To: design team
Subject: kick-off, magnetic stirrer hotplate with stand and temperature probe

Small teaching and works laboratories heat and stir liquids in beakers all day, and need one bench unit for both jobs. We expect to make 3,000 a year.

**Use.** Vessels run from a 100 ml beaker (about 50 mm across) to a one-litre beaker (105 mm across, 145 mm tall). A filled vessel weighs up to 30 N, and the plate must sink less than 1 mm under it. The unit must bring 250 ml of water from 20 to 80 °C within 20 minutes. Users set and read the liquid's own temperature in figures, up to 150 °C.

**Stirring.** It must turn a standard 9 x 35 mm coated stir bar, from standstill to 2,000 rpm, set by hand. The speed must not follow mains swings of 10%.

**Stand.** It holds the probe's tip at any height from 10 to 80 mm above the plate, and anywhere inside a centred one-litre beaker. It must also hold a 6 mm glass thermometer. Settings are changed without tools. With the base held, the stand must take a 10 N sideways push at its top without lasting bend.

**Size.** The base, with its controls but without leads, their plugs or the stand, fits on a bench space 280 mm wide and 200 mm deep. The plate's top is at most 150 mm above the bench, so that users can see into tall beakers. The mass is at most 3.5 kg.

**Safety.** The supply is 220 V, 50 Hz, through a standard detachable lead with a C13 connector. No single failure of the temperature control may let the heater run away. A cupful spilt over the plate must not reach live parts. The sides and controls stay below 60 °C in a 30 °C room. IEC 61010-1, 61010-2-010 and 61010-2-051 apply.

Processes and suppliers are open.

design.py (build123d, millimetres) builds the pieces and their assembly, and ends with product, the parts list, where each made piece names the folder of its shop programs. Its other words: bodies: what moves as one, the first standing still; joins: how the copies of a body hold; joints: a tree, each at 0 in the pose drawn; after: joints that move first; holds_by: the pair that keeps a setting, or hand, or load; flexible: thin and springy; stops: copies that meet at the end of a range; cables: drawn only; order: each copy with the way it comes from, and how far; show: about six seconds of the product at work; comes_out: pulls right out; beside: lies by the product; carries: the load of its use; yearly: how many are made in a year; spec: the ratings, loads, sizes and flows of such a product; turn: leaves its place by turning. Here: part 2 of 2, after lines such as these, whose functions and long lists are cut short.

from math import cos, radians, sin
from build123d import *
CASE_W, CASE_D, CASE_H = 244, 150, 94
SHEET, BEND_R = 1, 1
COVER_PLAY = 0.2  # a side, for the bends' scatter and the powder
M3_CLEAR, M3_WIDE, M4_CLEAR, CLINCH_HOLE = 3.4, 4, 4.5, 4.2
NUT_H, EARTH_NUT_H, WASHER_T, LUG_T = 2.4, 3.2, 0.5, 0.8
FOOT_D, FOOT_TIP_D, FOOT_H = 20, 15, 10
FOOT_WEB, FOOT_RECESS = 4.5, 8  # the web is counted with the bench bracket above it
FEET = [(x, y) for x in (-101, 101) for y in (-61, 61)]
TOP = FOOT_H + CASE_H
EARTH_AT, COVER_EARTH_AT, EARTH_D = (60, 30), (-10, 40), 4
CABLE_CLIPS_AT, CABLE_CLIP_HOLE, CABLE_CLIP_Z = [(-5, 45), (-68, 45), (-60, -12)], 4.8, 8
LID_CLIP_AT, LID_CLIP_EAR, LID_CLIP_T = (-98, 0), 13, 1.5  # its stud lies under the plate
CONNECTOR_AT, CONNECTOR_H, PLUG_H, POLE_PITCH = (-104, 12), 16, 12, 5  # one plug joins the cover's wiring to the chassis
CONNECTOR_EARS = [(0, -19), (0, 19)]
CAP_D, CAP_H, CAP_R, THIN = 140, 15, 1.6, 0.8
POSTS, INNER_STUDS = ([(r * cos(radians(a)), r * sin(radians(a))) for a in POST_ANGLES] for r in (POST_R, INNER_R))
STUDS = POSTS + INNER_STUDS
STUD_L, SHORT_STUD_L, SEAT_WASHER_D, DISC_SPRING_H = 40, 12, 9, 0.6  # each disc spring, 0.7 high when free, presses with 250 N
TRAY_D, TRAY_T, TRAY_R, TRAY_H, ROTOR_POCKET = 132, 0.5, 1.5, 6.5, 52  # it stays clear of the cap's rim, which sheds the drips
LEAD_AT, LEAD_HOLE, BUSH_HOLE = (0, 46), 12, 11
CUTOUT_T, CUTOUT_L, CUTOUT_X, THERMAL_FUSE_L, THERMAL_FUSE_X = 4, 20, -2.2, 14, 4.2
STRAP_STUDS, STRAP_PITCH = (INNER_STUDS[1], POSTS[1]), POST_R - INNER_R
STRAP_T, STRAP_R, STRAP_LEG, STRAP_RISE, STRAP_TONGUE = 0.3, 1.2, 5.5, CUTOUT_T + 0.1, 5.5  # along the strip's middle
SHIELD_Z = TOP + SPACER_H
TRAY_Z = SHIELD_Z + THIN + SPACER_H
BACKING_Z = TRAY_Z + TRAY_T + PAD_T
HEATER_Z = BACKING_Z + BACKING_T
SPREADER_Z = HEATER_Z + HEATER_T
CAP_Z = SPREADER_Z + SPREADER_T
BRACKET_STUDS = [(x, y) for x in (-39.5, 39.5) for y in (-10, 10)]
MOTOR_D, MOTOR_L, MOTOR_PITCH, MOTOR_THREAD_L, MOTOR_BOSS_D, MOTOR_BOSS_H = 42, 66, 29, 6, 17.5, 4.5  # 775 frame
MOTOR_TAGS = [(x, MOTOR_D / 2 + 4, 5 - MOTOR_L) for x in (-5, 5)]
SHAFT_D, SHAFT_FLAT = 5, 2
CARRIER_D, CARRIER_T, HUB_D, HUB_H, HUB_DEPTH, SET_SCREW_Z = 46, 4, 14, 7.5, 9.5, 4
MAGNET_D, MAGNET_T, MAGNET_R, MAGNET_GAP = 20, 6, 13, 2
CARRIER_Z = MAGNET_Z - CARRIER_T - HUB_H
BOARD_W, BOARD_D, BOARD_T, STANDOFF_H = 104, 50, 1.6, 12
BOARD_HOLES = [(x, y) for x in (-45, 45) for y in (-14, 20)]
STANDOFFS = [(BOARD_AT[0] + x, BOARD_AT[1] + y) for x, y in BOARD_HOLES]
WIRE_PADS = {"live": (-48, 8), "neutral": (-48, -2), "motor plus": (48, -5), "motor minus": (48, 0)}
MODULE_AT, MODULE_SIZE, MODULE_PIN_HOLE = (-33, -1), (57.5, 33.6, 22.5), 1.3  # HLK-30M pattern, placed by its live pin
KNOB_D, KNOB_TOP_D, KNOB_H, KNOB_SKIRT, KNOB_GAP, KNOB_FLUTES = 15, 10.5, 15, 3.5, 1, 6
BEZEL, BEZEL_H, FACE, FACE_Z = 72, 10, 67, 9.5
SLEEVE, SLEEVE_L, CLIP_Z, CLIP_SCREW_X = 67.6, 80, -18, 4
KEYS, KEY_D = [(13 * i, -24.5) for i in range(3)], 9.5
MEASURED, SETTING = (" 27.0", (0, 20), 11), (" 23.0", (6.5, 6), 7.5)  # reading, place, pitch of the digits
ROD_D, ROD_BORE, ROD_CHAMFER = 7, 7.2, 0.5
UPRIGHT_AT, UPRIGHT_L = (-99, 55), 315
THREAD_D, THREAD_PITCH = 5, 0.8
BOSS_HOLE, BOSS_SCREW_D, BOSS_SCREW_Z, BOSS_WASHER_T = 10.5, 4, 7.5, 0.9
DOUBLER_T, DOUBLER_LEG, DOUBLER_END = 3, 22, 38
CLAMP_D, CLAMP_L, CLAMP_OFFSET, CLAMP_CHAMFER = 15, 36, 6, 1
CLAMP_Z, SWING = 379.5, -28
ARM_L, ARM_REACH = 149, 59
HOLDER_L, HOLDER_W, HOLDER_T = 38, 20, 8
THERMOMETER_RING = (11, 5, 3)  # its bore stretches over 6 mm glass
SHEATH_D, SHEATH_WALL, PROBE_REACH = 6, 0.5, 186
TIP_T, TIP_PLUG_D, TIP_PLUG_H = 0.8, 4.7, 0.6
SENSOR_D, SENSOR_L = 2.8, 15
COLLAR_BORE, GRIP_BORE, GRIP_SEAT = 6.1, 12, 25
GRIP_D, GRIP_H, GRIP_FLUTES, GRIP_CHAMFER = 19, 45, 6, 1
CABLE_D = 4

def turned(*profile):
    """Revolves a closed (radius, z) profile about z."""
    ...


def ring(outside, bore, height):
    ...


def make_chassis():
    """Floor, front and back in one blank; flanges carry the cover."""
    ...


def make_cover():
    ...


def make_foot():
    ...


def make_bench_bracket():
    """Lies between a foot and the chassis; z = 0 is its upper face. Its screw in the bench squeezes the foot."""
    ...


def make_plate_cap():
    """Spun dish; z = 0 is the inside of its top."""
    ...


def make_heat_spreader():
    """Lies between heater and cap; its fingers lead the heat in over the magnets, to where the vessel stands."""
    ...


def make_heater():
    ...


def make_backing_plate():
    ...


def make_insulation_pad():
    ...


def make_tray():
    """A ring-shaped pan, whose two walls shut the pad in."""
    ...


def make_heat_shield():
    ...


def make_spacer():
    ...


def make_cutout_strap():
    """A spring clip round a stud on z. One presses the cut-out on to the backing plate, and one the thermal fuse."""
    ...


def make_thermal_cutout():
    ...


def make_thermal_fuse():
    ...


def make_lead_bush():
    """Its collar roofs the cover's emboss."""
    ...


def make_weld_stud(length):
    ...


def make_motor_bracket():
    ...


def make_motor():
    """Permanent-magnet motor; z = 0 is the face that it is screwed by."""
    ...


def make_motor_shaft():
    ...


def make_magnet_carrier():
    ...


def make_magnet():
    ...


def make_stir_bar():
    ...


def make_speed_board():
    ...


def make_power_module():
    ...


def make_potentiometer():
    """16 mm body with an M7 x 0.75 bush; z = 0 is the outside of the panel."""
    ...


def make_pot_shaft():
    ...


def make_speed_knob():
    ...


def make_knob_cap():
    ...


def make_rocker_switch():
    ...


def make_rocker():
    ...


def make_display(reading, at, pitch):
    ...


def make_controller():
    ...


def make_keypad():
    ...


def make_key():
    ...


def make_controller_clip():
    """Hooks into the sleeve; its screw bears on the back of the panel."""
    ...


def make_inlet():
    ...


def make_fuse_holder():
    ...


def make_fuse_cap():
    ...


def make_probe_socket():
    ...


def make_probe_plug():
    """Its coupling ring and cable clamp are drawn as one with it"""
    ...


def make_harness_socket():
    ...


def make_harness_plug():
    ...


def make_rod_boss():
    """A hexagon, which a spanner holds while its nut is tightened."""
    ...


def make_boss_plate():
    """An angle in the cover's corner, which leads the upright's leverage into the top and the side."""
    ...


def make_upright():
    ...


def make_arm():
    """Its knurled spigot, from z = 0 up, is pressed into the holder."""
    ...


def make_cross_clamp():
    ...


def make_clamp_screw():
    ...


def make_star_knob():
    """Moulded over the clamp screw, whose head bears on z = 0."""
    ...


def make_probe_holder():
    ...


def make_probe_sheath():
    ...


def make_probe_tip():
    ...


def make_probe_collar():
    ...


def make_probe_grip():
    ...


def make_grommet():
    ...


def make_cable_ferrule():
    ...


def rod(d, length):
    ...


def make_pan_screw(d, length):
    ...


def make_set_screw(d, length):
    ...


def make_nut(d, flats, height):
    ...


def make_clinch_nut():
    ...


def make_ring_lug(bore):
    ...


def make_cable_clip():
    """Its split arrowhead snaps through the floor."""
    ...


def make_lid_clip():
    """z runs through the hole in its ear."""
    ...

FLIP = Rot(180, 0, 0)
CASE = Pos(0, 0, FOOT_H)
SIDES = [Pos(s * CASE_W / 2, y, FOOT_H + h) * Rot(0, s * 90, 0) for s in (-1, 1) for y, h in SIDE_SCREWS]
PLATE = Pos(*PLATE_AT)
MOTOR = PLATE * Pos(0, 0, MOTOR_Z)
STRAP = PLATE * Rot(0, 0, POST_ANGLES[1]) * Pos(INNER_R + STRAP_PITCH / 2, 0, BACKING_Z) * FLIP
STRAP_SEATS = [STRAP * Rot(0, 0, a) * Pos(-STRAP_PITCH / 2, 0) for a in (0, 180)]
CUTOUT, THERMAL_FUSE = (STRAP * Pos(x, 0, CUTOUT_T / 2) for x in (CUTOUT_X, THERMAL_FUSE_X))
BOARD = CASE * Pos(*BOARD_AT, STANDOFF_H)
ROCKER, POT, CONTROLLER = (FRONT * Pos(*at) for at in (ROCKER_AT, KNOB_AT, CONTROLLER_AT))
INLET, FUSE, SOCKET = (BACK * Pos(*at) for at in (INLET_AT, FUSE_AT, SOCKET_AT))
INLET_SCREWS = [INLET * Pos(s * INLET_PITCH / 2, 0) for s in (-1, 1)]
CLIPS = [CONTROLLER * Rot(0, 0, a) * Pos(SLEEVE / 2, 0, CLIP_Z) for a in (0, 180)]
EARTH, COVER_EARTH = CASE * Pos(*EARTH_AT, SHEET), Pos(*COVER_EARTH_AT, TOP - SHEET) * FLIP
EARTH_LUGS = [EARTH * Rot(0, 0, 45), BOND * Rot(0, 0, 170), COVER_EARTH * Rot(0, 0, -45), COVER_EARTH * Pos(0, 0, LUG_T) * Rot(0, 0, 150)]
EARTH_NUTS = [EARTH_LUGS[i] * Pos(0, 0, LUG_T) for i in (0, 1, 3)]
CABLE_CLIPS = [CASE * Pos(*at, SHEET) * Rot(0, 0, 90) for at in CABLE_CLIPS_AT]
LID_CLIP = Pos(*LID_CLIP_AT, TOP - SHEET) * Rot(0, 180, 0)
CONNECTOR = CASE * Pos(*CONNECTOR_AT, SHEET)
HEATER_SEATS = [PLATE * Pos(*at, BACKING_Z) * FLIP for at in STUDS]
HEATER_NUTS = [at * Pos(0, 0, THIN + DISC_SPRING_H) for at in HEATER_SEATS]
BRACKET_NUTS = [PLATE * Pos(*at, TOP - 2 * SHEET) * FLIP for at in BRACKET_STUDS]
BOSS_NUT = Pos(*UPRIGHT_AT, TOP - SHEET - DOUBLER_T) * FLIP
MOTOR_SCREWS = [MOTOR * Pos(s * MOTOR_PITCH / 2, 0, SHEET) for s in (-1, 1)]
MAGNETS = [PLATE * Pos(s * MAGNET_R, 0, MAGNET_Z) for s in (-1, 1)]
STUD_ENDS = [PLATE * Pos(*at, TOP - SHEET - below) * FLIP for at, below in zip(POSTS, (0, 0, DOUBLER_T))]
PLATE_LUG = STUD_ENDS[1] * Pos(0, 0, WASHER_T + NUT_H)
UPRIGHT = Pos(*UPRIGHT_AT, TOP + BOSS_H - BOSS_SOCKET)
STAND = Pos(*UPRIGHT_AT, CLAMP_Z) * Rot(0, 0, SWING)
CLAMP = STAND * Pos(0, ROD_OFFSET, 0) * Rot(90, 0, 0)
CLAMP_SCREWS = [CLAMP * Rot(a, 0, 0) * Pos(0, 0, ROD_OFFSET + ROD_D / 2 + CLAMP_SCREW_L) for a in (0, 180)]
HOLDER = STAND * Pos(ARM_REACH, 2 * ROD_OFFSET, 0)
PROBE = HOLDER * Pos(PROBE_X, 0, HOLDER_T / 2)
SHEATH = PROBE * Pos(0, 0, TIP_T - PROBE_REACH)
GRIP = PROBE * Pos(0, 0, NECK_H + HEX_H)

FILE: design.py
if __name__ == "__main__":
    foot, spacer, clinch_nut = make_foot(), make_spacer(), make_clinch_nut()
    screw_5, screw_6, screw_8, screw_25 = (make_pan_screw(3, length) for length in (5, 6, 8, 25))
    nut, washer = make_nut(3, 5.5, NUT_H), ring(7, 3.2, WASHER_T)

    lock_3, lock_4, washered = ring(6, 3.2, WASHER_T), ring(8, 4.3, WASHER_T), Pos(0, 0, WASHER_T)  # teeth pressed flat
    star_knob, clamp_screw = make_star_knob(), make_clamp_screw()
    magnet_screw = turned((0, 0), (3.36, 0), (1.5, -1.86), (1.5, -12), (0, -12))
    assembly = Compound(children=[
        CASE * make_chassis(),  # Chassis-1
        CASE * make_cover(),  # Cover-1
        *[at * screw_5 for at in SIDES],  # Cover screw
        *[at * Pos(0, 0, -2 * SHEET - COVER_PLAY) * FLIP * clinch_nut for at in SIDES],  # Flange nut
        *[Pos(*at, FOOT_H) * Rot(0, 0, 0 if at[0] > 0 else 180) * make_bench_bracket() for at in FEET],  # Bench bracket
        *[Pos(*at) * foot for at in FEET],  # Foot
        *[Pos(*at, FOOT_H - FOOT_WEB) * FLIP * washer for at in FEET],  # Foot washer
        *[Pos(*at, FOOT_H - FOOT_WEB - WASHER_T) * FLIP * screw_8 for at in FEET],  # Foot screw
        *[CASE * Pos(*at, SHEET) * clinch_nut for at in FEET],  # Foot nut
        PLATE * Pos(0, 0, CAP_Z) * make_plate_cap(),  # Plate cap-1
        *[PLATE * Pos(*at, CAP_Z) * make_weld_stud(STUD_L) for at in POSTS],  # Weld stud
        *[PLATE * Pos(*at, CAP_Z) * make_weld_stud(SHORT_STUD_L) for at in INNER_STUDS],  # Heater stud
        PLATE * Pos(0, 0, SPREADER_Z) * make_heat_spreader(),  # Heat spreader-1
        PLATE * Pos(0, 0, HEATER_Z) * make_heater(),  # Heater-1
        PLATE * Pos(0, 0, BACKING_Z) * make_backing_plate(),  # Backing plate-1
        CUTOUT * make_thermal_cutout(),  # Thermal cutout-1
        THERMAL_FUSE * make_thermal_fuse(),  # Thermal fuse-1
        *[at * make_cutout_strap() for at in STRAP_SEATS],  # Cutout strap
        *[seat * ring(SEAT_WASHER_D, 3.2, THIN) for seat, at in zip(HEATER_SEATS, STUDS) if at not in STRAP_STUDS],  # Heater washer
        *[seat * Pos(0, 0, STRAP_T if at in STRAP_STUDS else THIN) * ring(8, 3.2, DISC_SPRING_H) for seat, at in zip(HEATER_SEATS, STUDS)],  # Disc spring
        *[at * Pos(0, 0, STRAP_T + DISC_SPRING_H) * washer for at in STRAP_SEATS],  # Strap washer
        *[at * nut for at in HEATER_NUTS],  # Heater nut
        *[at * Pos(0, 0, NUT_H) * nut for at in HEATER_NUTS[:3]],  # Tray nut
        PLATE * Pos(0, 0, TRAY_Z + TRAY_T) * make_insulation_pad(),  # Insulation pad-1
        PLATE * Pos(0, 0, TRAY_Z) * make_tray(),  # Tray-1
        PLATE * Pos(0, 0, SHIELD_Z) * make_heat_shield(),  # Heat shield-1
        *[PLATE * Pos(*at, z) * spacer for z in (TOP, SHIELD_Z + THIN) for at in POSTS],  # Spacer
        PLATE * Pos(*LEAD_AT, TOP) * make_lead_bush(),  # Lead bush-1
        *[at * lock_3 for at in STUD_ENDS],  # Post washer
        *[at * washered * nut for at in STUD_ENDS],  # Post nut
        PLATE_LUG * make_ring_lug(3.2),  # Plate earth lug-1
        PLATE_LUG * Pos(0, 0, LUG_T) * lock_3,  # Lug washer-1
        PLATE_LUG * Pos(0, 0, LUG_T) * washered * nut,  # Lug nut-1
        MOTOR * make_motor_bracket(),  # Motor bracket-1
        *[PLATE * Pos(*at, TOP) * FLIP * rod(3, 8) for at in BRACKET_STUDS],  # Bracket stud
        *[at * lock_3 for at in BRACKET_NUTS],  # Bracket washer
        *[at * washered * nut for at in BRACKET_NUTS],  # Bracket nut
        MOTOR * make_motor(),  # Motor-1
        MOTOR * make_motor_shaft(),  # Motor shaft-1
        *[at * lock_4 for at in MOTOR_SCREWS],  # Motor washer
        *[at * washered * make_pan_screw(4, 6) for at in MOTOR_SCREWS],  # Motor screw
        PLATE * Pos(0, 0, CARRIER_Z) * make_magnet_carrier(),  # Magnet carrier-1
        PLATE * Pos(0, -SHAFT_FLAT - 5, CARRIER_Z + SET_SCREW_Z) * Rot(90, 0, 0) * make_set_screw(3, 5),  # Set screw-1
        *[at * make_magnet() for at in MAGNETS],  # Magnet
        *[at * Pos(0, 0, MAGNET_T) * magnet_screw for at in MAGNETS],  # Magnet screw
        *[at * Pos(0, 0, -CARRIER_T) * FLIP * make_nut(3, 5.5, 1.5) for at in MAGNETS],  # Magnet nut
        Pos(10, CASE_D / 2 + 25, 4.5) * make_stir_bar(),  # Stir bar-1
        Pos(40, CASE_D / 2 + 25) * ring(*THERMOMETER_RING),  # Thermometer ring-1
        BOARD * make_speed_board(),  # Speed board-1
        BOARD * Pos(*MODULE_AT, BOARD_T) * make_power_module(),  # Power module-1
        *[CASE * Pos(*at) * ring(CLINCH_HOLE, 3, STANDOFF_H) for at in STANDOFFS],  # Standoff
        *[BOARD * Pos(*at, BOARD_T) * screw_6 for at in BOARD_HOLES],  # Board screw
        POT * make_potentiometer(),  # Potentiometer-1
        POT * make_pot_shaft(),  # Potentiometer shaft-1
        POT * make_nut(7, 10, 2),  # Potentiometer nut-1
        POT * Pos(0, 0, KNOB_GAP) * make_speed_knob(),  # Speed knob-1
        POT * Pos(0, 0, KNOB_GAP + KNOB_H) * make_knob_cap(),  # Knob cap-1
        ROCKER * make_rocker_switch(),  # Rocker switch-1
        ROCKER * Pos(0, 0, 1) * make_rocker(),  # Rocker lamp-1
        CONTROLLER * make_controller(),  # Controller-1
        CONTROLLER * make_display(*MEASURED),  # Upper LED display-1
        CONTROLLER * make_display(*SETTING),  # Lower LED display-1
        CONTROLLER * make_keypad(),  # Keypad-1
        *[CONTROLLER * Pos(*at, FACE_Z) * make_key() for at in KEYS],  # Key
        *[at * make_controller_clip() for at in CLIPS],  # Controller clip
        *[at * Pos(CLIP_SCREW_X, 0, -CLIP_Z - SHEET - 25) * FLIP * screw_25 for at in CLIPS],  # Clip screw
        INLET * make_inlet(),  # Mains inlet-1
        *[at * Pos(0, 0, 3) * screw_6 for at in INLET_SCREWS],  # Inlet screw
        *[at * Pos(0, 0, -SHEET) * FLIP * clinch_nut for at in INLET_SCREWS],  # Inlet nut
        FUSE * make_fuse_holder(),  # Fuse holder-1
        FUSE * Pos(0, 0, -23) * rod(5.2, 20),  # Fuse-1
        FUSE * make_fuse_cap(),  # Fuse cap-1
        SOCKET * make_probe_socket(),  # Probe socket-1
        SOCKET * make_probe_plug(),  # Probe plug-1
        *[at * Pos(0, 0, -SHEET) * FLIP * make_nut(12, 15, 3) for at in (FUSE, SOCKET)],  # Panel nut
        CASE * Pos(*EARTH_AT) * rod(EARTH_D, 12),  # Earth stud-1
        COVER_EARTH * Pos(0, 0, -SHEET) * rod(EARTH_D, 10),  # Cover earth stud-1
        *[at * make_ring_lug(4.3) for at in EARTH_LUGS],  # Earth lug
        *[at * lock_4 for at in EARTH_NUTS],  # Earth washer
        *[at * washered * make_nut(EARTH_D, 7, EARTH_NUT_H) for at in EARTH_NUTS],  # Earth nut
        *[at * make_cable_clip() for at in CABLE_CLIPS],  # Cable clip

        LID_CLIP * make_lid_clip(),  # Cover cable clip-1
        LID_CLIP * Pos(0, 0, -SHEET) * rod(3, 8),  # Clip stud-1
        LID_CLIP * Pos(0, 0, LID_CLIP_T) * nut,  # Clip nut-1
        CONNECTOR * make_harness_socket(),  # Harness socket-1
        CONNECTOR * Pos(0, 0, CONNECTOR_H) * make_harness_plug(),  # Harness plug-1
        *[CONNECTOR * Pos(*at, -SHEET) * rod(3, 8) for at in CONNECTOR_EARS],  # Socket stud
        *[CONNECTOR * Pos(*at, 2) * nut for at in CONNECTOR_EARS],  # Socket nut
        Pos(*UPRIGHT_AT, TOP) * Rot(0, 0, 90) * make_rod_boss(),  # Rod boss-1
        Pos(*UPRIGHT_AT, TOP - SHEET - DOUBLER_T) * make_boss_plate(),  # Boss plate-1
        BOSS_NUT * ring(18, BOSS_HOLE, BOSS_WASHER_T),  # Boss washer-1
        BOSS_NUT * Pos(0, 0, BOSS_WASHER_T) * make_nut(10, 16, 5),  # Boss nut-1
        Pos(*UPRIGHT_AT, TOP + BOSS_SCREW_Z) * Rot(0, -90, 0) * Pos(0, 0, ROD_D / 2 + 5) * make_set_screw(BOSS_SCREW_D, 5),  # Boss screw-1
        UPRIGHT * make_upright(),  # Upright-1
        CLAMP * make_cross_clamp(),  # Cross clamp-1
        *[at * clamp_screw for at in CLAMP_SCREWS],  # Clamp screw
        *[at * star_knob for at in CLAMP_SCREWS],  # Star knob
        HOLDER * Rot(0, 90, 0) * make_arm(),  # Arm-1
        HOLDER * make_probe_holder(),  # Probe holder-1
        PROBE * Rot(0, 0, 30) * make_probe_collar(),  # Probe collar-1
        SHEATH * make_probe_sheath(),  # Probe sheath-1
        SHEATH * make_probe_tip(),  # Probe tip-1
        SHEATH * Pos(0, 0, TIP_PLUG_H) * rod(SENSOR_D, SENSOR_L),  # Sensor-1

        GRIP * make_probe_grip(),  # Probe grip-1
        GRIP * Pos(0, 0, GRIP_H) * make_grommet(),  # Grommet-1
        GRIP * Pos(0, 0, GRIP_SEAT) * make_cable_ferrule(),  # Cable ferrule-1
    ])


def point(place, x=0, y=0, z=0):
    return [round(v, 3) for v in (place * Pos(x, y, z)).position]


def way(place, x=0, y=0, z=1):
    return [round(v, 5) for v in (Location((0, 0, 0), place.orientation) * Pos(x, y, z)).position]


def copies(name, count, first=1):
    return [f"{name}-{i}" for i in range(first, first + count)]


def made(name, material, finish):
    return {name: {"folder": name.lower().replace(" ", "_"), "material": material, "finish": finish}}


def bought(what, *names, **more):
    return {name: {"bought": what, **more} for name in names}


def thread(d, pitch, z0, z1, male=True, x=0):
    return {"male": male, "d": d, "pitch": pitch, "from": [x, 0, z0], "to": [x, 0, z1]}


def put(names, direction=None, travel=30):
    return {"put": names if isinstance(names, list) else [names], **({"from": direction, "travel": travel} if direction else {})}


def lead(colour, start, *rest, d=2, sleeve="plastic"):
    """A wire from one terminal, by way of points in the case, to another. A terminal is (point, the way out of it)."""
    *between, (end, out) = rest
    return {"d": d, "finish": f"{colour} {sleeve}",
            "through": [["frame", *start], *[["frame", p] for p in between], ["frame", end, [-v for v in out]]]}


def terminal(place, x, y, z, out=(0, 0, -1)):
    return point(place, x, y, z), way(place, *out)


def clipped(lane, *clips):
    """The points of a wire in one of the seven lanes through cable clips."""
    x, z = (2.05 * f(radians(60 * lane)) if lane else 0 for f in (cos, sin))
    return [point(clip, x, y, CABLE_CLIP_Z + z) for clip in clips for y in (-4, 4)]


def to_cover(pole):
    """From a pole of the plug, by a loop of 200 that lets the cover lie beside the chassis, through the clip under its top."""
    loop = [[CONNECTOR_AT[0] - 2 * pole, y, z] for y, z in ((32, 54), (52, 62), (32, 71), (-20, 70), (-30, 86))]
    return [terminal(CONNECTOR, 0, (pole - 2) * POLE_PITCH, CONNECTOR_H + PLUG_H, UP), *loop, *clipped(pole + 1, LID_CLIP * Pos(LID_CLIP_EAR, 0))]


UP, DOWN, AHEAD, BEHIND, LEFT, RIGHT = [0, 0, 1], [0, 0, -1], [0, -1, 0], [0, 1, 0], [-1, 0, 0], [1, 0, 0]
ALONG_ARM = way(HOLDER, 1, 0, 0)
CLAMP_DROP = round(CLAMP_Z - HOLDER_T / 2 - CAP_Z - THIN, 2)
ARM_BACK = ARM_REACH - CLAMP_D / 2
STAINLESS = {"finish": "stainless steel", "material": "stainless steel 304"}  # fasteners in the heat
MOTOR_UNIT = "permanent-magnet DC motor 775, 24 V 25 W 2700 rpm, with ball bearings and suppression capacitors"
POT_UNIT = "potentiometer 16 mm 20k linear, split knurled shaft, with 300 degree stops and friction"
ROCKER_UNIT = "rocker switch 25 x 31, two poles, 250 V 16 A, with neon lamp"
CONTROLLER_UNIT = "PID temperature controller 72 x 72 with LED displays, 220 V 3 W, Pt100 input, 5 A relay, loop-break function that opens the relay"

inlet_live, inlet_neutral, inlet_earth = (terminal(INLET, x, y, -26) for x, y in ((-7, -2), (7, -2), (0, 2)))  # C14 from outside, earth up: live on the left
fuse_in, fuse_out = (terminal(FUSE, 0, y, -33) for y in (3.5, -3.5))
live_in, neutral_in, live_out, neutral_out = (terminal(ROCKER, x, y, -29) for y in (-7, 7) for x in (5.5, -5.5))
relay_out, relay_in, supply_live, supply_neutral = (terminal(CONTROLLER, -25, y, -SLEEVE_L - 3) for y in (20, 10, -10, -20))
pads = {name: terminal(BOARD, *at, BOARD_T, UP) for name, at in WIRE_PADS.items()}
poles = [terminal(CONNECTOR, 8, i * POLE_PITCH, 4, RIGHT) for i in range(-2, 3)]  # motor plus, motor minus, earth, heater live, heater neutral
brushes = [terminal(MOTOR, *at, BEHIND) for at in MOTOR_TAGS]
heater_ends = [terminal(PLATE, LEAD_AT[0] + x, LEAD_AT[1], HEATER_Z - 4) for x in (-2.5, 2.5)]
cutout_in, cutout_out = (terminal(CUTOUT, 0, s * (CUTOUT_L / 2 + 2), 0, (0, s, 0)) for s in (-1, 1))
link_in, link_out = (terminal(THERMAL_FUSE, 0, s * (THERMAL_FUSE_L / 2 + 2), 0, (0, s, 0)) for s in (1, -1))
lug_ends = [terminal(at, 14, 0, 2, RIGHT) for at in (*EARTH_LUGS, PLATE_LUG)]
BUSH, LOOM = PLATE * Pos(*LEAD_AT, TOP), CABLE_CLIPS[:2]

product = {
    "name": "Magnetic stirrer hotplate",
    "yearly": 3000,
    "pieces": {
        **made("Chassis", "steel DC01", "#e4e6f0 paint"),
        **made("Cover", "steel DC01", "#e4e6f0 paint"),
        **made("Motor bracket", "galvanised steel DX51D", "zinc steel"),
        **made("Foot", "rubber NBR", "black rubber"),
        **made("Bench bracket", "galvanised steel DX51D", "zinc steel"),
        **made("Plate cap", "stainless steel 304", "stainless steel"),
        **made("Heat spreader", "aluminium 5052-H32", "aluminium"),
        "Cutout strap": {"folder": "cutout_strap", "material": "stainless spring steel 301", "finish": "stainless steel", "flexible": True},
        **made("Backing plate", "aluminium 5052-H32", "aluminium"),
        **made("Tray", "stainless steel 304", "stainless steel"),
        **made("Heat shield", "stainless steel 304", "blackened steel"),
        **made("Spacer", "stainless steel 304", "stainless steel"),
        **made("Magnet carrier", "free-cutting steel 11SMnPb30", "nickel"),
        **made("Speed board", "FR4", "green plastic"),
        **made("Speed knob", "ABS", "black plastic"),
        **made("Knob cap", "ABS", "#b02430 plastic"),
        **made("Rod boss", "free-cutting steel 11SMnPb30", "nickel"),
        **made("Boss plate", "mild steel S235", "#e4e6f0 paint"),
        **made("Upright", "stainless steel 303", "stainless steel"),
        **made("Arm", "stainless steel 303", "stainless steel"),
        **made("Cross clamp", "aluminium 6061-T6", "aluminium"),
        **made("Star knob", "bakelite", "black plastic"),
        **made("Probe holder", "aluminium 6061-T6", "aluminium"),
        **made("Probe collar", "stainless steel 304", "stainless steel"),
        **made("Probe sheath", "stainless steel 304", "stainless steel"),
        **made("Probe tip", "stainless steel 304", "stainless steel"),
        **made("Probe grip", "acetal (POM)", "black plastic"),
        **bought("mica ring heater 134 x 54, 220 V 250 W", "Heater", finish="#b8a47c paint", material="mica", grams=45),
        **bought("bimetal thermostat, flat ceramic case 20 x 8 x 4, normally closed, 250 C, 250 V 5 A", "Thermal cutout", finish="white ceramic", material="ceramic", grams=2),
        **bought("one-shot thermal fuse, ceramic tube 4 x 14, 300 C, 250 V 5 A", "Thermal fuse", finish="white ceramic", material="ceramic", grams=1),
        **bought("ceramic fibre insulation pad 7 mm, die cut", "Insulation pad", finish="white felt", material="ceramic fibre", grams=7),  # drawn as squeezed
        **bought("steatite lead-through bush 10 mm", "Lead bush", finish="white ceramic", material="ceramic", grams=3),
        **bought("weld stud ISO 13918 PT M3x40 A2", "Weld stud", material="stainless steel 304", threads=[thread(3, 0.5, -0.8, -STUD_L)]),
        **bought("weld stud ISO 13918 PT M3x12 A2", "Heater stud", material="stainless steel 304", threads=[thread(3, 0.5, -0.8, -SHORT_STUD_L)]),
        **bought("large washer ISO 7093 3.2 x 9 x 0.8 A2", "Heater washer", **STAINLESS),
        **bought("disc spring 8 x 3.2 x 0.5, heat-resisting stainless", "Disc spring", finish="stainless steel", material="stainless spring steel 301"),
        **bought("harness socket with fixing ears, 5 poles, earth first, 250 V 10 A", "Harness socket", finish="white plastic", material="PA6 V0", grams=6),
        **bought("harness plug with latch, 5 poles, 250 V 10 A", "Harness plug", finish="white plastic", material="PA6 V0", grams=5),
        **bought(MOTOR_UNIT, "Motor", finish="zinc steel", grams=330, threads=[thread(4, 0.7, 0, -MOTOR_THREAD_L, False, s * MOTOR_PITCH / 2) for s in (-1, 1)]),
        **bought(MOTOR_UNIT, "Motor shaft", finish="steel", material="steel C45"),
        **bought("samarium-cobalt magnet 20 x 6, countersunk for M3, 350 C", "Magnet", finish="nickel", grams=15),  # one north up, one south up
        **bought("PTFE-coated magnetic stir bar 9 x 35", "Stir bar", finish="white plastic", material="PTFE", grams=8),
        **bought("silicone ring 11 x 5 x 3, cut from tube", "Thermometer ring", finish="#e8e8e8 rubber", material="silicone"),
        **bought("potted AC-DC power supply module HLK-30M24, 220 V to 24 V 30 W", "Power module", finish="black plastic", material="PBT-GF30 V0", grams=85),
        **bought(POT_UNIT, "Potentiometer", finish="zinc steel", grams=7, threads=[thread(7, 0.75, -SHEET, 4)]),
        **bought(POT_UNIT, "Potentiometer shaft", finish="black plastic", grams=1),
        **bought("potentiometer nut M7 x 0.75", "Potentiometer nut", material="steel", threads=[thread(7, 0.75, 0, 2, False)]),
        **bought(ROCKER_UNIT, "Rocker switch", finish="black plastic", material="PA6 V0", grams=11),
        **bought(ROCKER_UNIT, "Rocker lamp", finish="#d01810 plastic", material="PC", grams=2),
        **bought(CONTROLLER_UNIT, "Controller", finish="black plastic", material="ABS V0", grams=190),
        **bought(CONTROLLER_UNIT, "Upper LED display", finish="#ff3050 plastic", grams=4),
        **bought(CONTROLLER_UNIT, "Lower LED display", finish="#60f070 plastic", grams=3),
        **bought(CONTROLLER_UNIT, "Keypad", finish="#f8a020 plastic", grams=1),
        **bought(CONTROLLER_UNIT, "Key", finish="#d8f5d8 plastic", grams=0.2),
        **bought("panel mounting clip with M3 thread", "Controller clip", finish="black plastic", material="PA6-GF30", grams=2, threads=[thread(3, 0.5, -6, 6, False, CLIP_SCREW_X)]),
        **bought("mains inlet IEC 60320 C14, 250 V 10 A", "Mains inlet", finish="black plastic", material="PA6 V0", grams=10),
        **bought("panel fuse holder 5 x 20, 250 V", "Fuse holder", finish="black plastic", material="bakelite", grams=5, threads=[thread(12, 1, 0, -10), thread(9, 1, 3, -3, False)]),
        **bought("screw cap of the 5 x 20 holder", "Fuse cap", finish="black plastic", material="bakelite", grams=1, threads=[thread(9, 1, 3, -3)]),
        **bought("fuse 5 x 20 T2AH 250 V, ceramic, breaks 1500 A", "Fuse", finish="white ceramic", material="ceramic", grams=1),
        **bought("round panel socket 12 mm, 3 pins", "Probe socket", finish="nickel", grams=6, threads=[thread(12, 1, 0, -10), thread(12, 1, 1.5, 6.5)]),
        **bought("round plug 12 mm, 3 pins, with cable clamp", "Probe plug", finish="nickel", grams=10, threads=[thread(12, 1, 2, 6.5, False)]),
        **bought("panel nut M12 x 1", "Panel nut", material="steel", threads=[thread(12, 1, 0, 3, False)]),
        **bought("Pt100 sensor element, ceramic, 2.8 x 15, with three glass-sleeved wires", "Sensor", finish="white ceramic", material="ceramic", grams=1),
        **bought("cable grommet for 4 mm cable", "Grommet", finish="#e8e8e8 rubber", material="silicone"),
        **bought("flanged crimp sleeve for 4 mm cable", "Cable ferrule", finish="tin", material="copper"),  # crimped on the cable's jacket
        **bought("push-mount cable clip 12 x 12 for a 4.8 mm hole", "Cable clip", finish="white plastic", material="PA6"),
        **bought("screw-mount cable clip for M3", "Cover cable clip", finish="white plastic", material="PA6"),
        **bought("crimp ring terminal M4", "Earth lug", finish="tin", material="copper"),
        **bought("crimp ring terminal M3", "Plate earth lug", finish="tin", material="copper"),
        **bought("toothed lock washer DIN 6798 A4.3", "Earth washer", "Motor washer", material="spring steel"),
        **bought("toothed lock washer DIN 6798 A10.5", "Boss washer", material="spring steel"),
        **bought("toothed lock washer DIN 6798 A3.2, stainless", "Post washer", "Lug washer", "Bracket washer",
                 finish="stainless steel", material="stainless spring steel 301"),
        **bought("ISO7045 M3x5", "Cover screw"),
        **bought("ISO7045 M3x6", "Board screw", "Inlet screw"),
        **bought("ISO7045 M3x8", "Foot screw"),
        **bought("ISO7045 M3x25", "Clip screw"),
        **bought("ISO7045 M4x6", "Motor screw"),
        **bought("ISO10642 M3x12", "Magnet screw", **STAINLESS),
        **bought("ISO4035 M3", "Magnet nut", **STAINLESS),
        **bought("ISO4026 M3x5", "Set screw"),  # locked with high-temperature threadlocker
        **bought("ISO4026 M4x5", "Boss screw"),
        **bought("ISO4017 M5x20", "Clamp screw"),
        **bought("ISO4032 M3", "Heater nut", "Tray nut", "Post nut", "Lug nut", **STAINLESS),
        **bought("ISO4032 M3", "Bracket nut", "Socket nut", "Clip nut"),
        **bought("ISO4032 M4", "Earth nut"),
        **bought("ISO4035 M10x1", "Boss nut"),
        **bought("ISO7089 M3", "Foot washer"),
        **bought("ISO7089 M3", "Strap washer", **STAINLESS),  # with the strap's foot it is as thick as a heater washer, so the plate stands level
        **bought("CLINCH M3", "Flange nut", "Foot nut", "Inlet nut"),
        **bought("STANDOFF M3x12", "Standoff"),
        **bought("STUD M3x8", "Bracket stud", "Socket stud", "Clip stud"),
        **bought("STUD M4x12", "Earth stud"),
        **bought("STUD M4x10", "Cover earth stud"),
    },
    "bodies": {
        "frame": ["Chassis-1"],
        "rotor": ["Motor shaft-1", "Magnet carrier-1", "Set screw-1", *copies("Magnet", 2), *copies("Magnet screw", 2), *copies("Magnet nut", 2)],
        "knob": ["Potentiometer shaft-1", "Speed knob-1", "Knob cap-1"],
        "rocker": ["Rocker lamp-1"],
        "clamp": ["Cross clamp-1"],
        "front screw": ["Clamp screw-1", "Star knob-1"],
        "rear screw": ["Clamp screw-2", "Star knob-2"],
        "arm": ["Arm-1", "Probe holder-1"],
        "probe": ["Probe collar-1", "Probe sheath-1", "Probe tip-1", "Sensor-1", "Probe grip-1", "Grommet-1", "Cable ferrule-1"],
    },
    "joins": [
        *[[c, "Chassis-1", "press"]
          for c in copies("Flange nut", 8) + copies("Foot nut", 4) + copies("Inlet nut", 2) + copies("Standoff", 4) + copies("Socket stud", 2) + ["Earth stud-1"]],
        *[[c, "Cover-1", "press"] for c in copies("Bracket stud", 4) + ["Cover earth stud-1", "Clip stud-1"]],
        ["Boss plate-1", "Cover-1", "weld"],  # spot welds in both legs, before the powder
        *[[c, "Chassis-1", "snap"] for c in copies("Cable clip", 3)],
        ["Harness plug-1", "Harness socket-1", "snap"],
        *[[c, "Plate cap-1", "weld"] for c in copies("Weld stud", 3) + copies("Heater stud", 3)],  # capacitor-discharge stud welds
        *[[f"Star knob-{i}", f"Clamp screw-{i}", "overmould"] for i in (1, 2)],
        *[[c, "Controller-1", "clamp"] for c in copies("Controller clip", 2)],  # each hooks into a slot, and its screw holds it there
        ["Rocker switch-1", "Chassis-1", "snap"],
        *[[c, "Speed board-1", "solder"] for c in ("Potentiometer-1", "Power module-1")],  # the module is also bedded in neutral silicone
        ["Speed knob-1", "Potentiometer shaft-1", "press"],
        ["Knob cap-1", "Speed knob-1", "glue"],  # solvent cement
        ["Arm-1", "Probe holder-1", "press"],
        ["Probe tip-1", "Probe sheath-1", "weld"],  # TIG all round, without filler
        ["Probe sheath-1", "Probe collar-1", "solder"],  # silver brazed by torch
        ["Sensor-1", "Probe tip-1", "glue"],  # bedded in ceramic cement
        ["Probe grip-1", "Probe collar-1", "press"],
        ["Grommet-1", "Probe grip-1", "snap"],
    ],
    "joints": [
        {"name": "stir", "type": "hinge", "on": "frame", "moves": "rotor", "at": point(MOTOR), "axis": UP},
        {"name": "speed", "type": "hinge", "on": "frame", "moves": "knob", "at": point(POT), "axis": BEHIND, "range": [-150, 150],
         "holds_by": ["Potentiometer shaft-1", "Potentiometer-1"]},
        {"name": "power", "type": "hinge", "on": "frame", "moves": "rocker", "at": point(ROCKER, z=1), "axis": RIGHT, "range": [0, 18],
         "holds_by": ["Rocker lamp-1", "Rocker switch-1"]},
        {"name": "height", "type": "turn-slide", "on": "frame", "moves": "clamp", "at": point(STAND), "axis": UP, "comes_out": True,
         "range": {"slide": [-CLAMP_DROP, 50], "turn": [-180, 180]}, "holds_by": ["Clamp screw-1", "Upright-1"],
         "after": {"height lock": 180, "probe": PROBE_REACH}},  # with the probe in, its tip lands after 65 and it rides up in the holder
        {"name": "reach", "type": "turn-slide", "on": "clamp", "moves": "arm", "at": point(HOLDER), "axis": ALONG_ARM, "comes_out": True,
         "range": {"slide": [-ARM_BACK, 100], "turn": [-180, 180]}, "after": {"reach lock": 180}, "holds_by": ["Clamp screw-2", "Arm-1"]},
        *[{"name": name, "type": "screw", "on": "clamp", "moves": body, "at": point(at), "axis": way(at), "pitch": THREAD_PITCH, "range": [0, 3960], "comes_out": True}
          for name, body, at in zip(("height lock", "reach lock"), ("front screw", "rear screw"), CLAMP_SCREWS)],
        {"name": "probe", "type": "slide", "on": "arm", "moves": "probe", "at": point(PROBE), "axis": UP, "range": [0, PROBE_REACH], "comes_out": True},
    ],
    "stops": [
        {"joint": "height.slide", "at": -CLAMP_DROP, "between": ["Probe holder-1", "Plate cap-1"]},
        {"joint": "reach.slide", "at": -ARM_BACK, "between": ["Probe holder-1", "Cross clamp-1"]},
        {"joint": "probe", "at": 0, "between": ["Probe collar-1", "Probe holder-1"]},
    ],
    "cables": [  # the mains cord is a bought C13 lead, and two wires on one tab share a piggy-back terminal
        {"d": CABLE_D, "finish": "#e8e8e8 rubber", "through": [  # silicone, three cores; its slack lies behind the case
            ["probe", point(GRIP, z=GRIP_SEAT), UP], ["probe", point(GRIP, z=GRIP_H), UP], ["probe", point(GRIP, -10, 9, GRIP_H + 5)],
            *[["frame", p] for p in ([-62, 100, 335], [-57, 122, 150], [-40, 130, 40])], ["frame", [15, 140, 3], RIGHT], ["frame", [55, 175, 3], BEHIND],
            ["frame", [0, 210, 3], LEFT], ["frame", [-54, 165, 14]], ["frame", point(SOCKET, z=30), AHEAD]]},
        *[{"d": 0.9, "finish": "white glass fibre", "through": [  # the sensor's wires, spliced to the cable's cores under the ferrule
            ["probe", point(SHEATH, x, 0, TIP_PLUG_H + SENSOR_L), UP], ["probe", point(GRIP, x, 0, GRIP_SEAT), UP]]} for x in (-0.9, 0, 0.9)],
        lead("brown", inlet_live, [74, 36, 42], [45, 30, 42], fuse_in),
        lead("brown", fuse_out, [18, 35, 24], *clipped(1, *LOOM), [-80, 30, 25], [-80, -20, 26], live_in),
        lead("blue", inlet_neutral, [55, 40, 30], [20, 46, 21], *clipped(2, *LOOM), [-83, 30, 26], [-86, -18, 27], neutral_in),
        lead("brown", live_out, [-82, -28, 46], [-74, -29, 47], [-72, -38, 38], pads["live"]),
        lead("blue", neutral_out, [-92, -28, 48], [-78, -32, 56], [-72, -47, 44], pads["neutral"]),
        # The controller is wired in front of the panel, its leads drawn out through its hole, and then pushed home.
        lead("brown", supply_live, [32, 24, 45], [24, -10, 40], [17, -17, 28], [13, 0, 21], [12, 38, 20], *clipped(0, *LOOM), [-78, 30, 28], [-80, -20, 38], live_out),
        lead("blue", supply_neutral, [34, 24, 35], [27, -10, 32], [21, -18, 23], [16, 0, 18], [14, 39, 17], *clipped(3, *LOOM), [-85, 30, 29], [-90, -16, 39], neutral_out),
        lead("brown", supply_live, [41, 18, 55], relay_in),
        lead("brown", relay_out, [30, 24, 72], [19, -8, 54], [15, -15, 34], [12, 2, 24], [12, 35, 23], *clipped(4, *LOOM), [-84, 30, 16], poles[3]),
        lead("blue", supply_neutral, [36, 23, 31], [29, -10, 26], [25, -19, 17], [19, 0, 14], [16, 40, 15], *clipped(5, *LOOM), [-86, 34, 15], poles[4]),
        # The motor's 24 V leads share the loom, so they are insulated for mains as well.
        lead("red", pads["motor plus"], [22, -47, 39], [11, -28, 41], [0, -16, 30], [-18, -14, 21], *clipped(3, CABLE_CLIPS[2]), [-84, -4, 16], poles[0]),
        lead("black", pads["motor minus"], [22, -42, 36], [13, -25, 38], [3, -13, 27], [-18, -11, 19], *clipped(0, CABLE_CLIPS[2]), [-82, 0, 16], poles[1]),
        lead("red", *to_cover(0), [-105, 16, 87], [-84, 26, 62], [-58, 38, 42], brushes[0]),
        lead("black", *to_cover(1), [-103, 17, 88], [-82, 30, 66], [-48, 43, 45], brushes[1]),
        *[lead("white", *run, sleeve="glass fibre") for run in (  # the heater's circuit, of nickel wire
            [*to_cover(3), [-100, 20, 87], [-78, 32, 82], [-48, 42, 82], *[point(BUSH, 1.2, -1, z) for z in (-10, 0, 15)], point(BUSH, 6, -3, 18),
             point(CUTOUT, 0, -22, 0), cutout_in],
            [cutout_out, point(STRAP, 1, 17, CUTOUT_T / 2), link_in],
            [link_out, point(THERMAL_FUSE, -2, -22, 0), point(BUSH, 10, 1, 17), heater_ends[1]],
            [*to_cover(4), [-103, 22, 88], [-80, 35, 83], [-52, 44, 85], *[point(BUSH, -1.5, 0, z) for z in (-10, 0, 12)], heater_ends[0]])],
        lead("#9ac43c", inlet_earth, [78, 39, 38], [90, 42, 28], [82, 50, 16], lug_ends[0]),
        lead("#9ac43c", lug_ends[1], [25, 44, 15], *clipped(6, *LOOM), [-80, 45, 17], [-84, 28, 14], poles[2]),

        lead("#9ac43c", *to_cover(2), [-98, 19, 88], [-74, 28, 86], [-45, 29, 92], lug_ends[3]),
        lead("#9ac43c", lug_ends[2], [14, 58, 96], [36, 48, 94], [38, 33, 95], lug_ends[4]),
        *[lead(colour, terminal(SOCKET, 3.5 * i, 0, -14), [-52 - 3.5 * i, 57, 43], *[[x, 66, 50 + 2 * i] for x in (-38, -15, 20, 55, 75)],
               [88, 56, 76 + 2 * i], [84, 38, 84 + 2 * i], [91, 28, 62 + 6 * i], terminal(CONTROLLER, 25, 10 * i, -SLEEVE_L - 3), d=1.2) for i, colour in zip((-1, 0, 1), ("red", "red", "white"))],
    ],
    "order": [
        put("Chassis-1"),
        *[{"put": copies("Flange nut", 2, first), "path": [[x, 0, 0], [0, y, 0], [0, 0, 90]]}
          for first, x, y in ((1, 6, 12), (3, 6, -12), (5, -6, 12), (7, -6, -12))],
        put(copies("Foot nut", 4), UP), put(copies("Inlet nut", 2), AHEAD), put(copies("Standoff", 4) + copies("Socket stud", 2) + ["Earth stud-1"], DOWN),
        put(copies("Bench bracket", 4), DOWN), put(copies("Foot", 4), DOWN), put(copies("Foot washer", 4), DOWN), put(copies("Foot screw", 4), DOWN),
        put(["Mains inlet-1", "Fuse holder-1", "Probe socket-1"], BEHIND, 40), put(copies("Inlet screw", 2), BEHIND),
        put(copies("Panel nut", 2), AHEAD, 40), put("Fuse-1", BEHIND), put("Fuse cap-1", BEHIND),
        put("Earth lug-1", UP), put("Earth washer-1", UP), put("Earth nut-1", UP), put("Earth lug-2", UP), put("Earth washer-2", UP), put("Earth nut-2", UP),
        put("Harness socket-1", UP), put(copies("Socket nut", 2), UP),
        put(["Rocker switch-1", "Rocker lamp-1"], AHEAD, 35),
        {"group": "speed control", "steps": [put("Speed board-1"), put("Power module-1", UP), put(["Potentiometer-1", "Potentiometer shaft-1"], UP)]},
        {"put": ["@speed control"], "path": [[0, 24, 0], [0, 0, 90]]},
        put("Potentiometer nut-1", AHEAD), put(copies("Board screw", 4), UP), put("Speed knob-1", AHEAD), put("Knob cap-1", AHEAD), put(copies("Cable clip", 3), UP),
        put(["Controller-1", "Upper LED display-1", "Lower LED display-1", "Keypad-1", *copies("Key", 3)], AHEAD, 90),
        put("Controller clip-1", RIGHT, 6), put("Controller clip-2", LEFT, 6), put(copies("Clip screw", 2), BEHIND),
        {"group": "drive", "steps": [
            put("Motor bracket-1"), put(["Motor-1", "Motor shaft-1"], DOWN, 40), put(copies("Motor washer", 2), UP), put(copies("Motor screw", 2), UP)]},
        {"group": "rotor", "steps": [
            put("Magnet carrier-1"), put(copies("Magnet", 2), UP), put(copies("Magnet screw", 2), UP), put(copies("Magnet nut", 2), DOWN)]},
        {"group": "cover", "steps": [
            put("Cover-1"), put("Boss plate-1", DOWN), put(copies("Bracket stud", 4) + ["Cover earth stud-1", "Clip stud-1"], UP),
            put("Cover cable clip-1", DOWN), put("Clip nut-1", DOWN),
            put("Rod boss-1", UP), put("Boss washer-1", DOWN), put("Boss nut-1", DOWN),
            put("@drive", DOWN, 130), put(copies("Bracket washer", 4), DOWN), put(copies("Bracket nut", 4), DOWN), put("@rotor", UP), put("Set screw-1", AHEAD)]},

        {"group": "top", "steps": [  # the cap lies on its face, and every layer is threaded on its studs in sight, the cover last
            put("Plate cap-1"), put(copies("Weld stud", 3) + copies("Heater stud", 3), DOWN),
            *[put(layer, DOWN, 50) for layer in (
                "Heat spreader-1", "Heater-1", "Backing plate-1", ["Thermal cutout-1", "Thermal fuse-1"], copies("Cutout strap", 2) + copies("Heater washer", 4),
                copies("Disc spring", 6), copies("Strap washer", 2), copies("Heater nut", 6), copies("Tray nut", 3), "Insulation pad-1", "Tray-1",
                copies("Spacer", 3, 4), "Heat shield-1", copies("Spacer", 3) + ["Lead bush-1"], "@cover")],
            put(copies("Post washer", 3), DOWN), put(copies("Post nut", 3), DOWN), put("Plate earth lug-1", DOWN), put("Lug washer-1", DOWN), put("Lug nut-1", DOWN),
            put("Earth lug-3", DOWN), put("Earth lug-4", DOWN), put("Earth washer-3", DOWN), put("Earth nut-3", DOWN)]},
        put("Harness plug-1", UP),
        put("@top", UP, 110), put(copies("Cover screw", 4), LEFT), put(copies("Cover screw", 4, 5), RIGHT),
        put("Upright-1", UP), put("Boss screw-1", LEFT), put("Cross clamp-1", UP, 60),
        *[step for i, at in enumerate(CLAMP_SCREWS, 1) for step in (
            {"group": f"screw {i}", "steps": [put(f"Clamp screw-{i}"), put(f"Star knob-{i}", way(at))]}, put(f"@screw {i}", way(at)))],  # the knob is moulded on, not pushed on
        {"group": "arm", "steps": [put("Arm-1"), put("Probe holder-1", ALONG_ARM)]}, put("@arm", ALONG_ARM, 120),
        {"group": "probe", "steps": [
            put("Probe sheath-1"), put("Probe tip-1", DOWN), put("Probe collar-1", UP), put("Sensor-1", UP, 220), put("Cable ferrule-1", UP),
            {"group": "grip", "steps": [put("Probe grip-1"), put("Grommet-1", UP)]}, put("@grip", UP)]},
        put("@probe", UP, 200), put("Probe plug-1", BEHIND), put("Stir bar-1", UP), put("Thermometer ring-1", UP),
    ],
    "show": [
        {"move": {"height lock": 180, "power": 18, "speed": -150}, "seconds": 0.5},
        {"move": {"height.slide": -55}, "seconds": 1.5},
        {"move": {"height lock": 0}, "seconds": 0.5},
        {"move": {"power": 0}, "seconds": 0.3},
        {"light": True, "seconds": 0.4},
        {"move": {"speed": 150, "stir": 720}, "seconds": 1.2},
        {"move": {"stir": 3600}, "seconds": 2, "steady": True},
    ],
    "beside": ["Stir bar-1", "Thermometer ring-1"],  # in use the bar lies in the beaker and the magnets turn it; the ring holds a thermometer
    "carries": [{"on": ["Plate cap-1"], "newtons": 30}],
    "spec": {"volts": 220, "watts": 280, "hot": {"Heater-1": 320}, "grams": 2930},
}
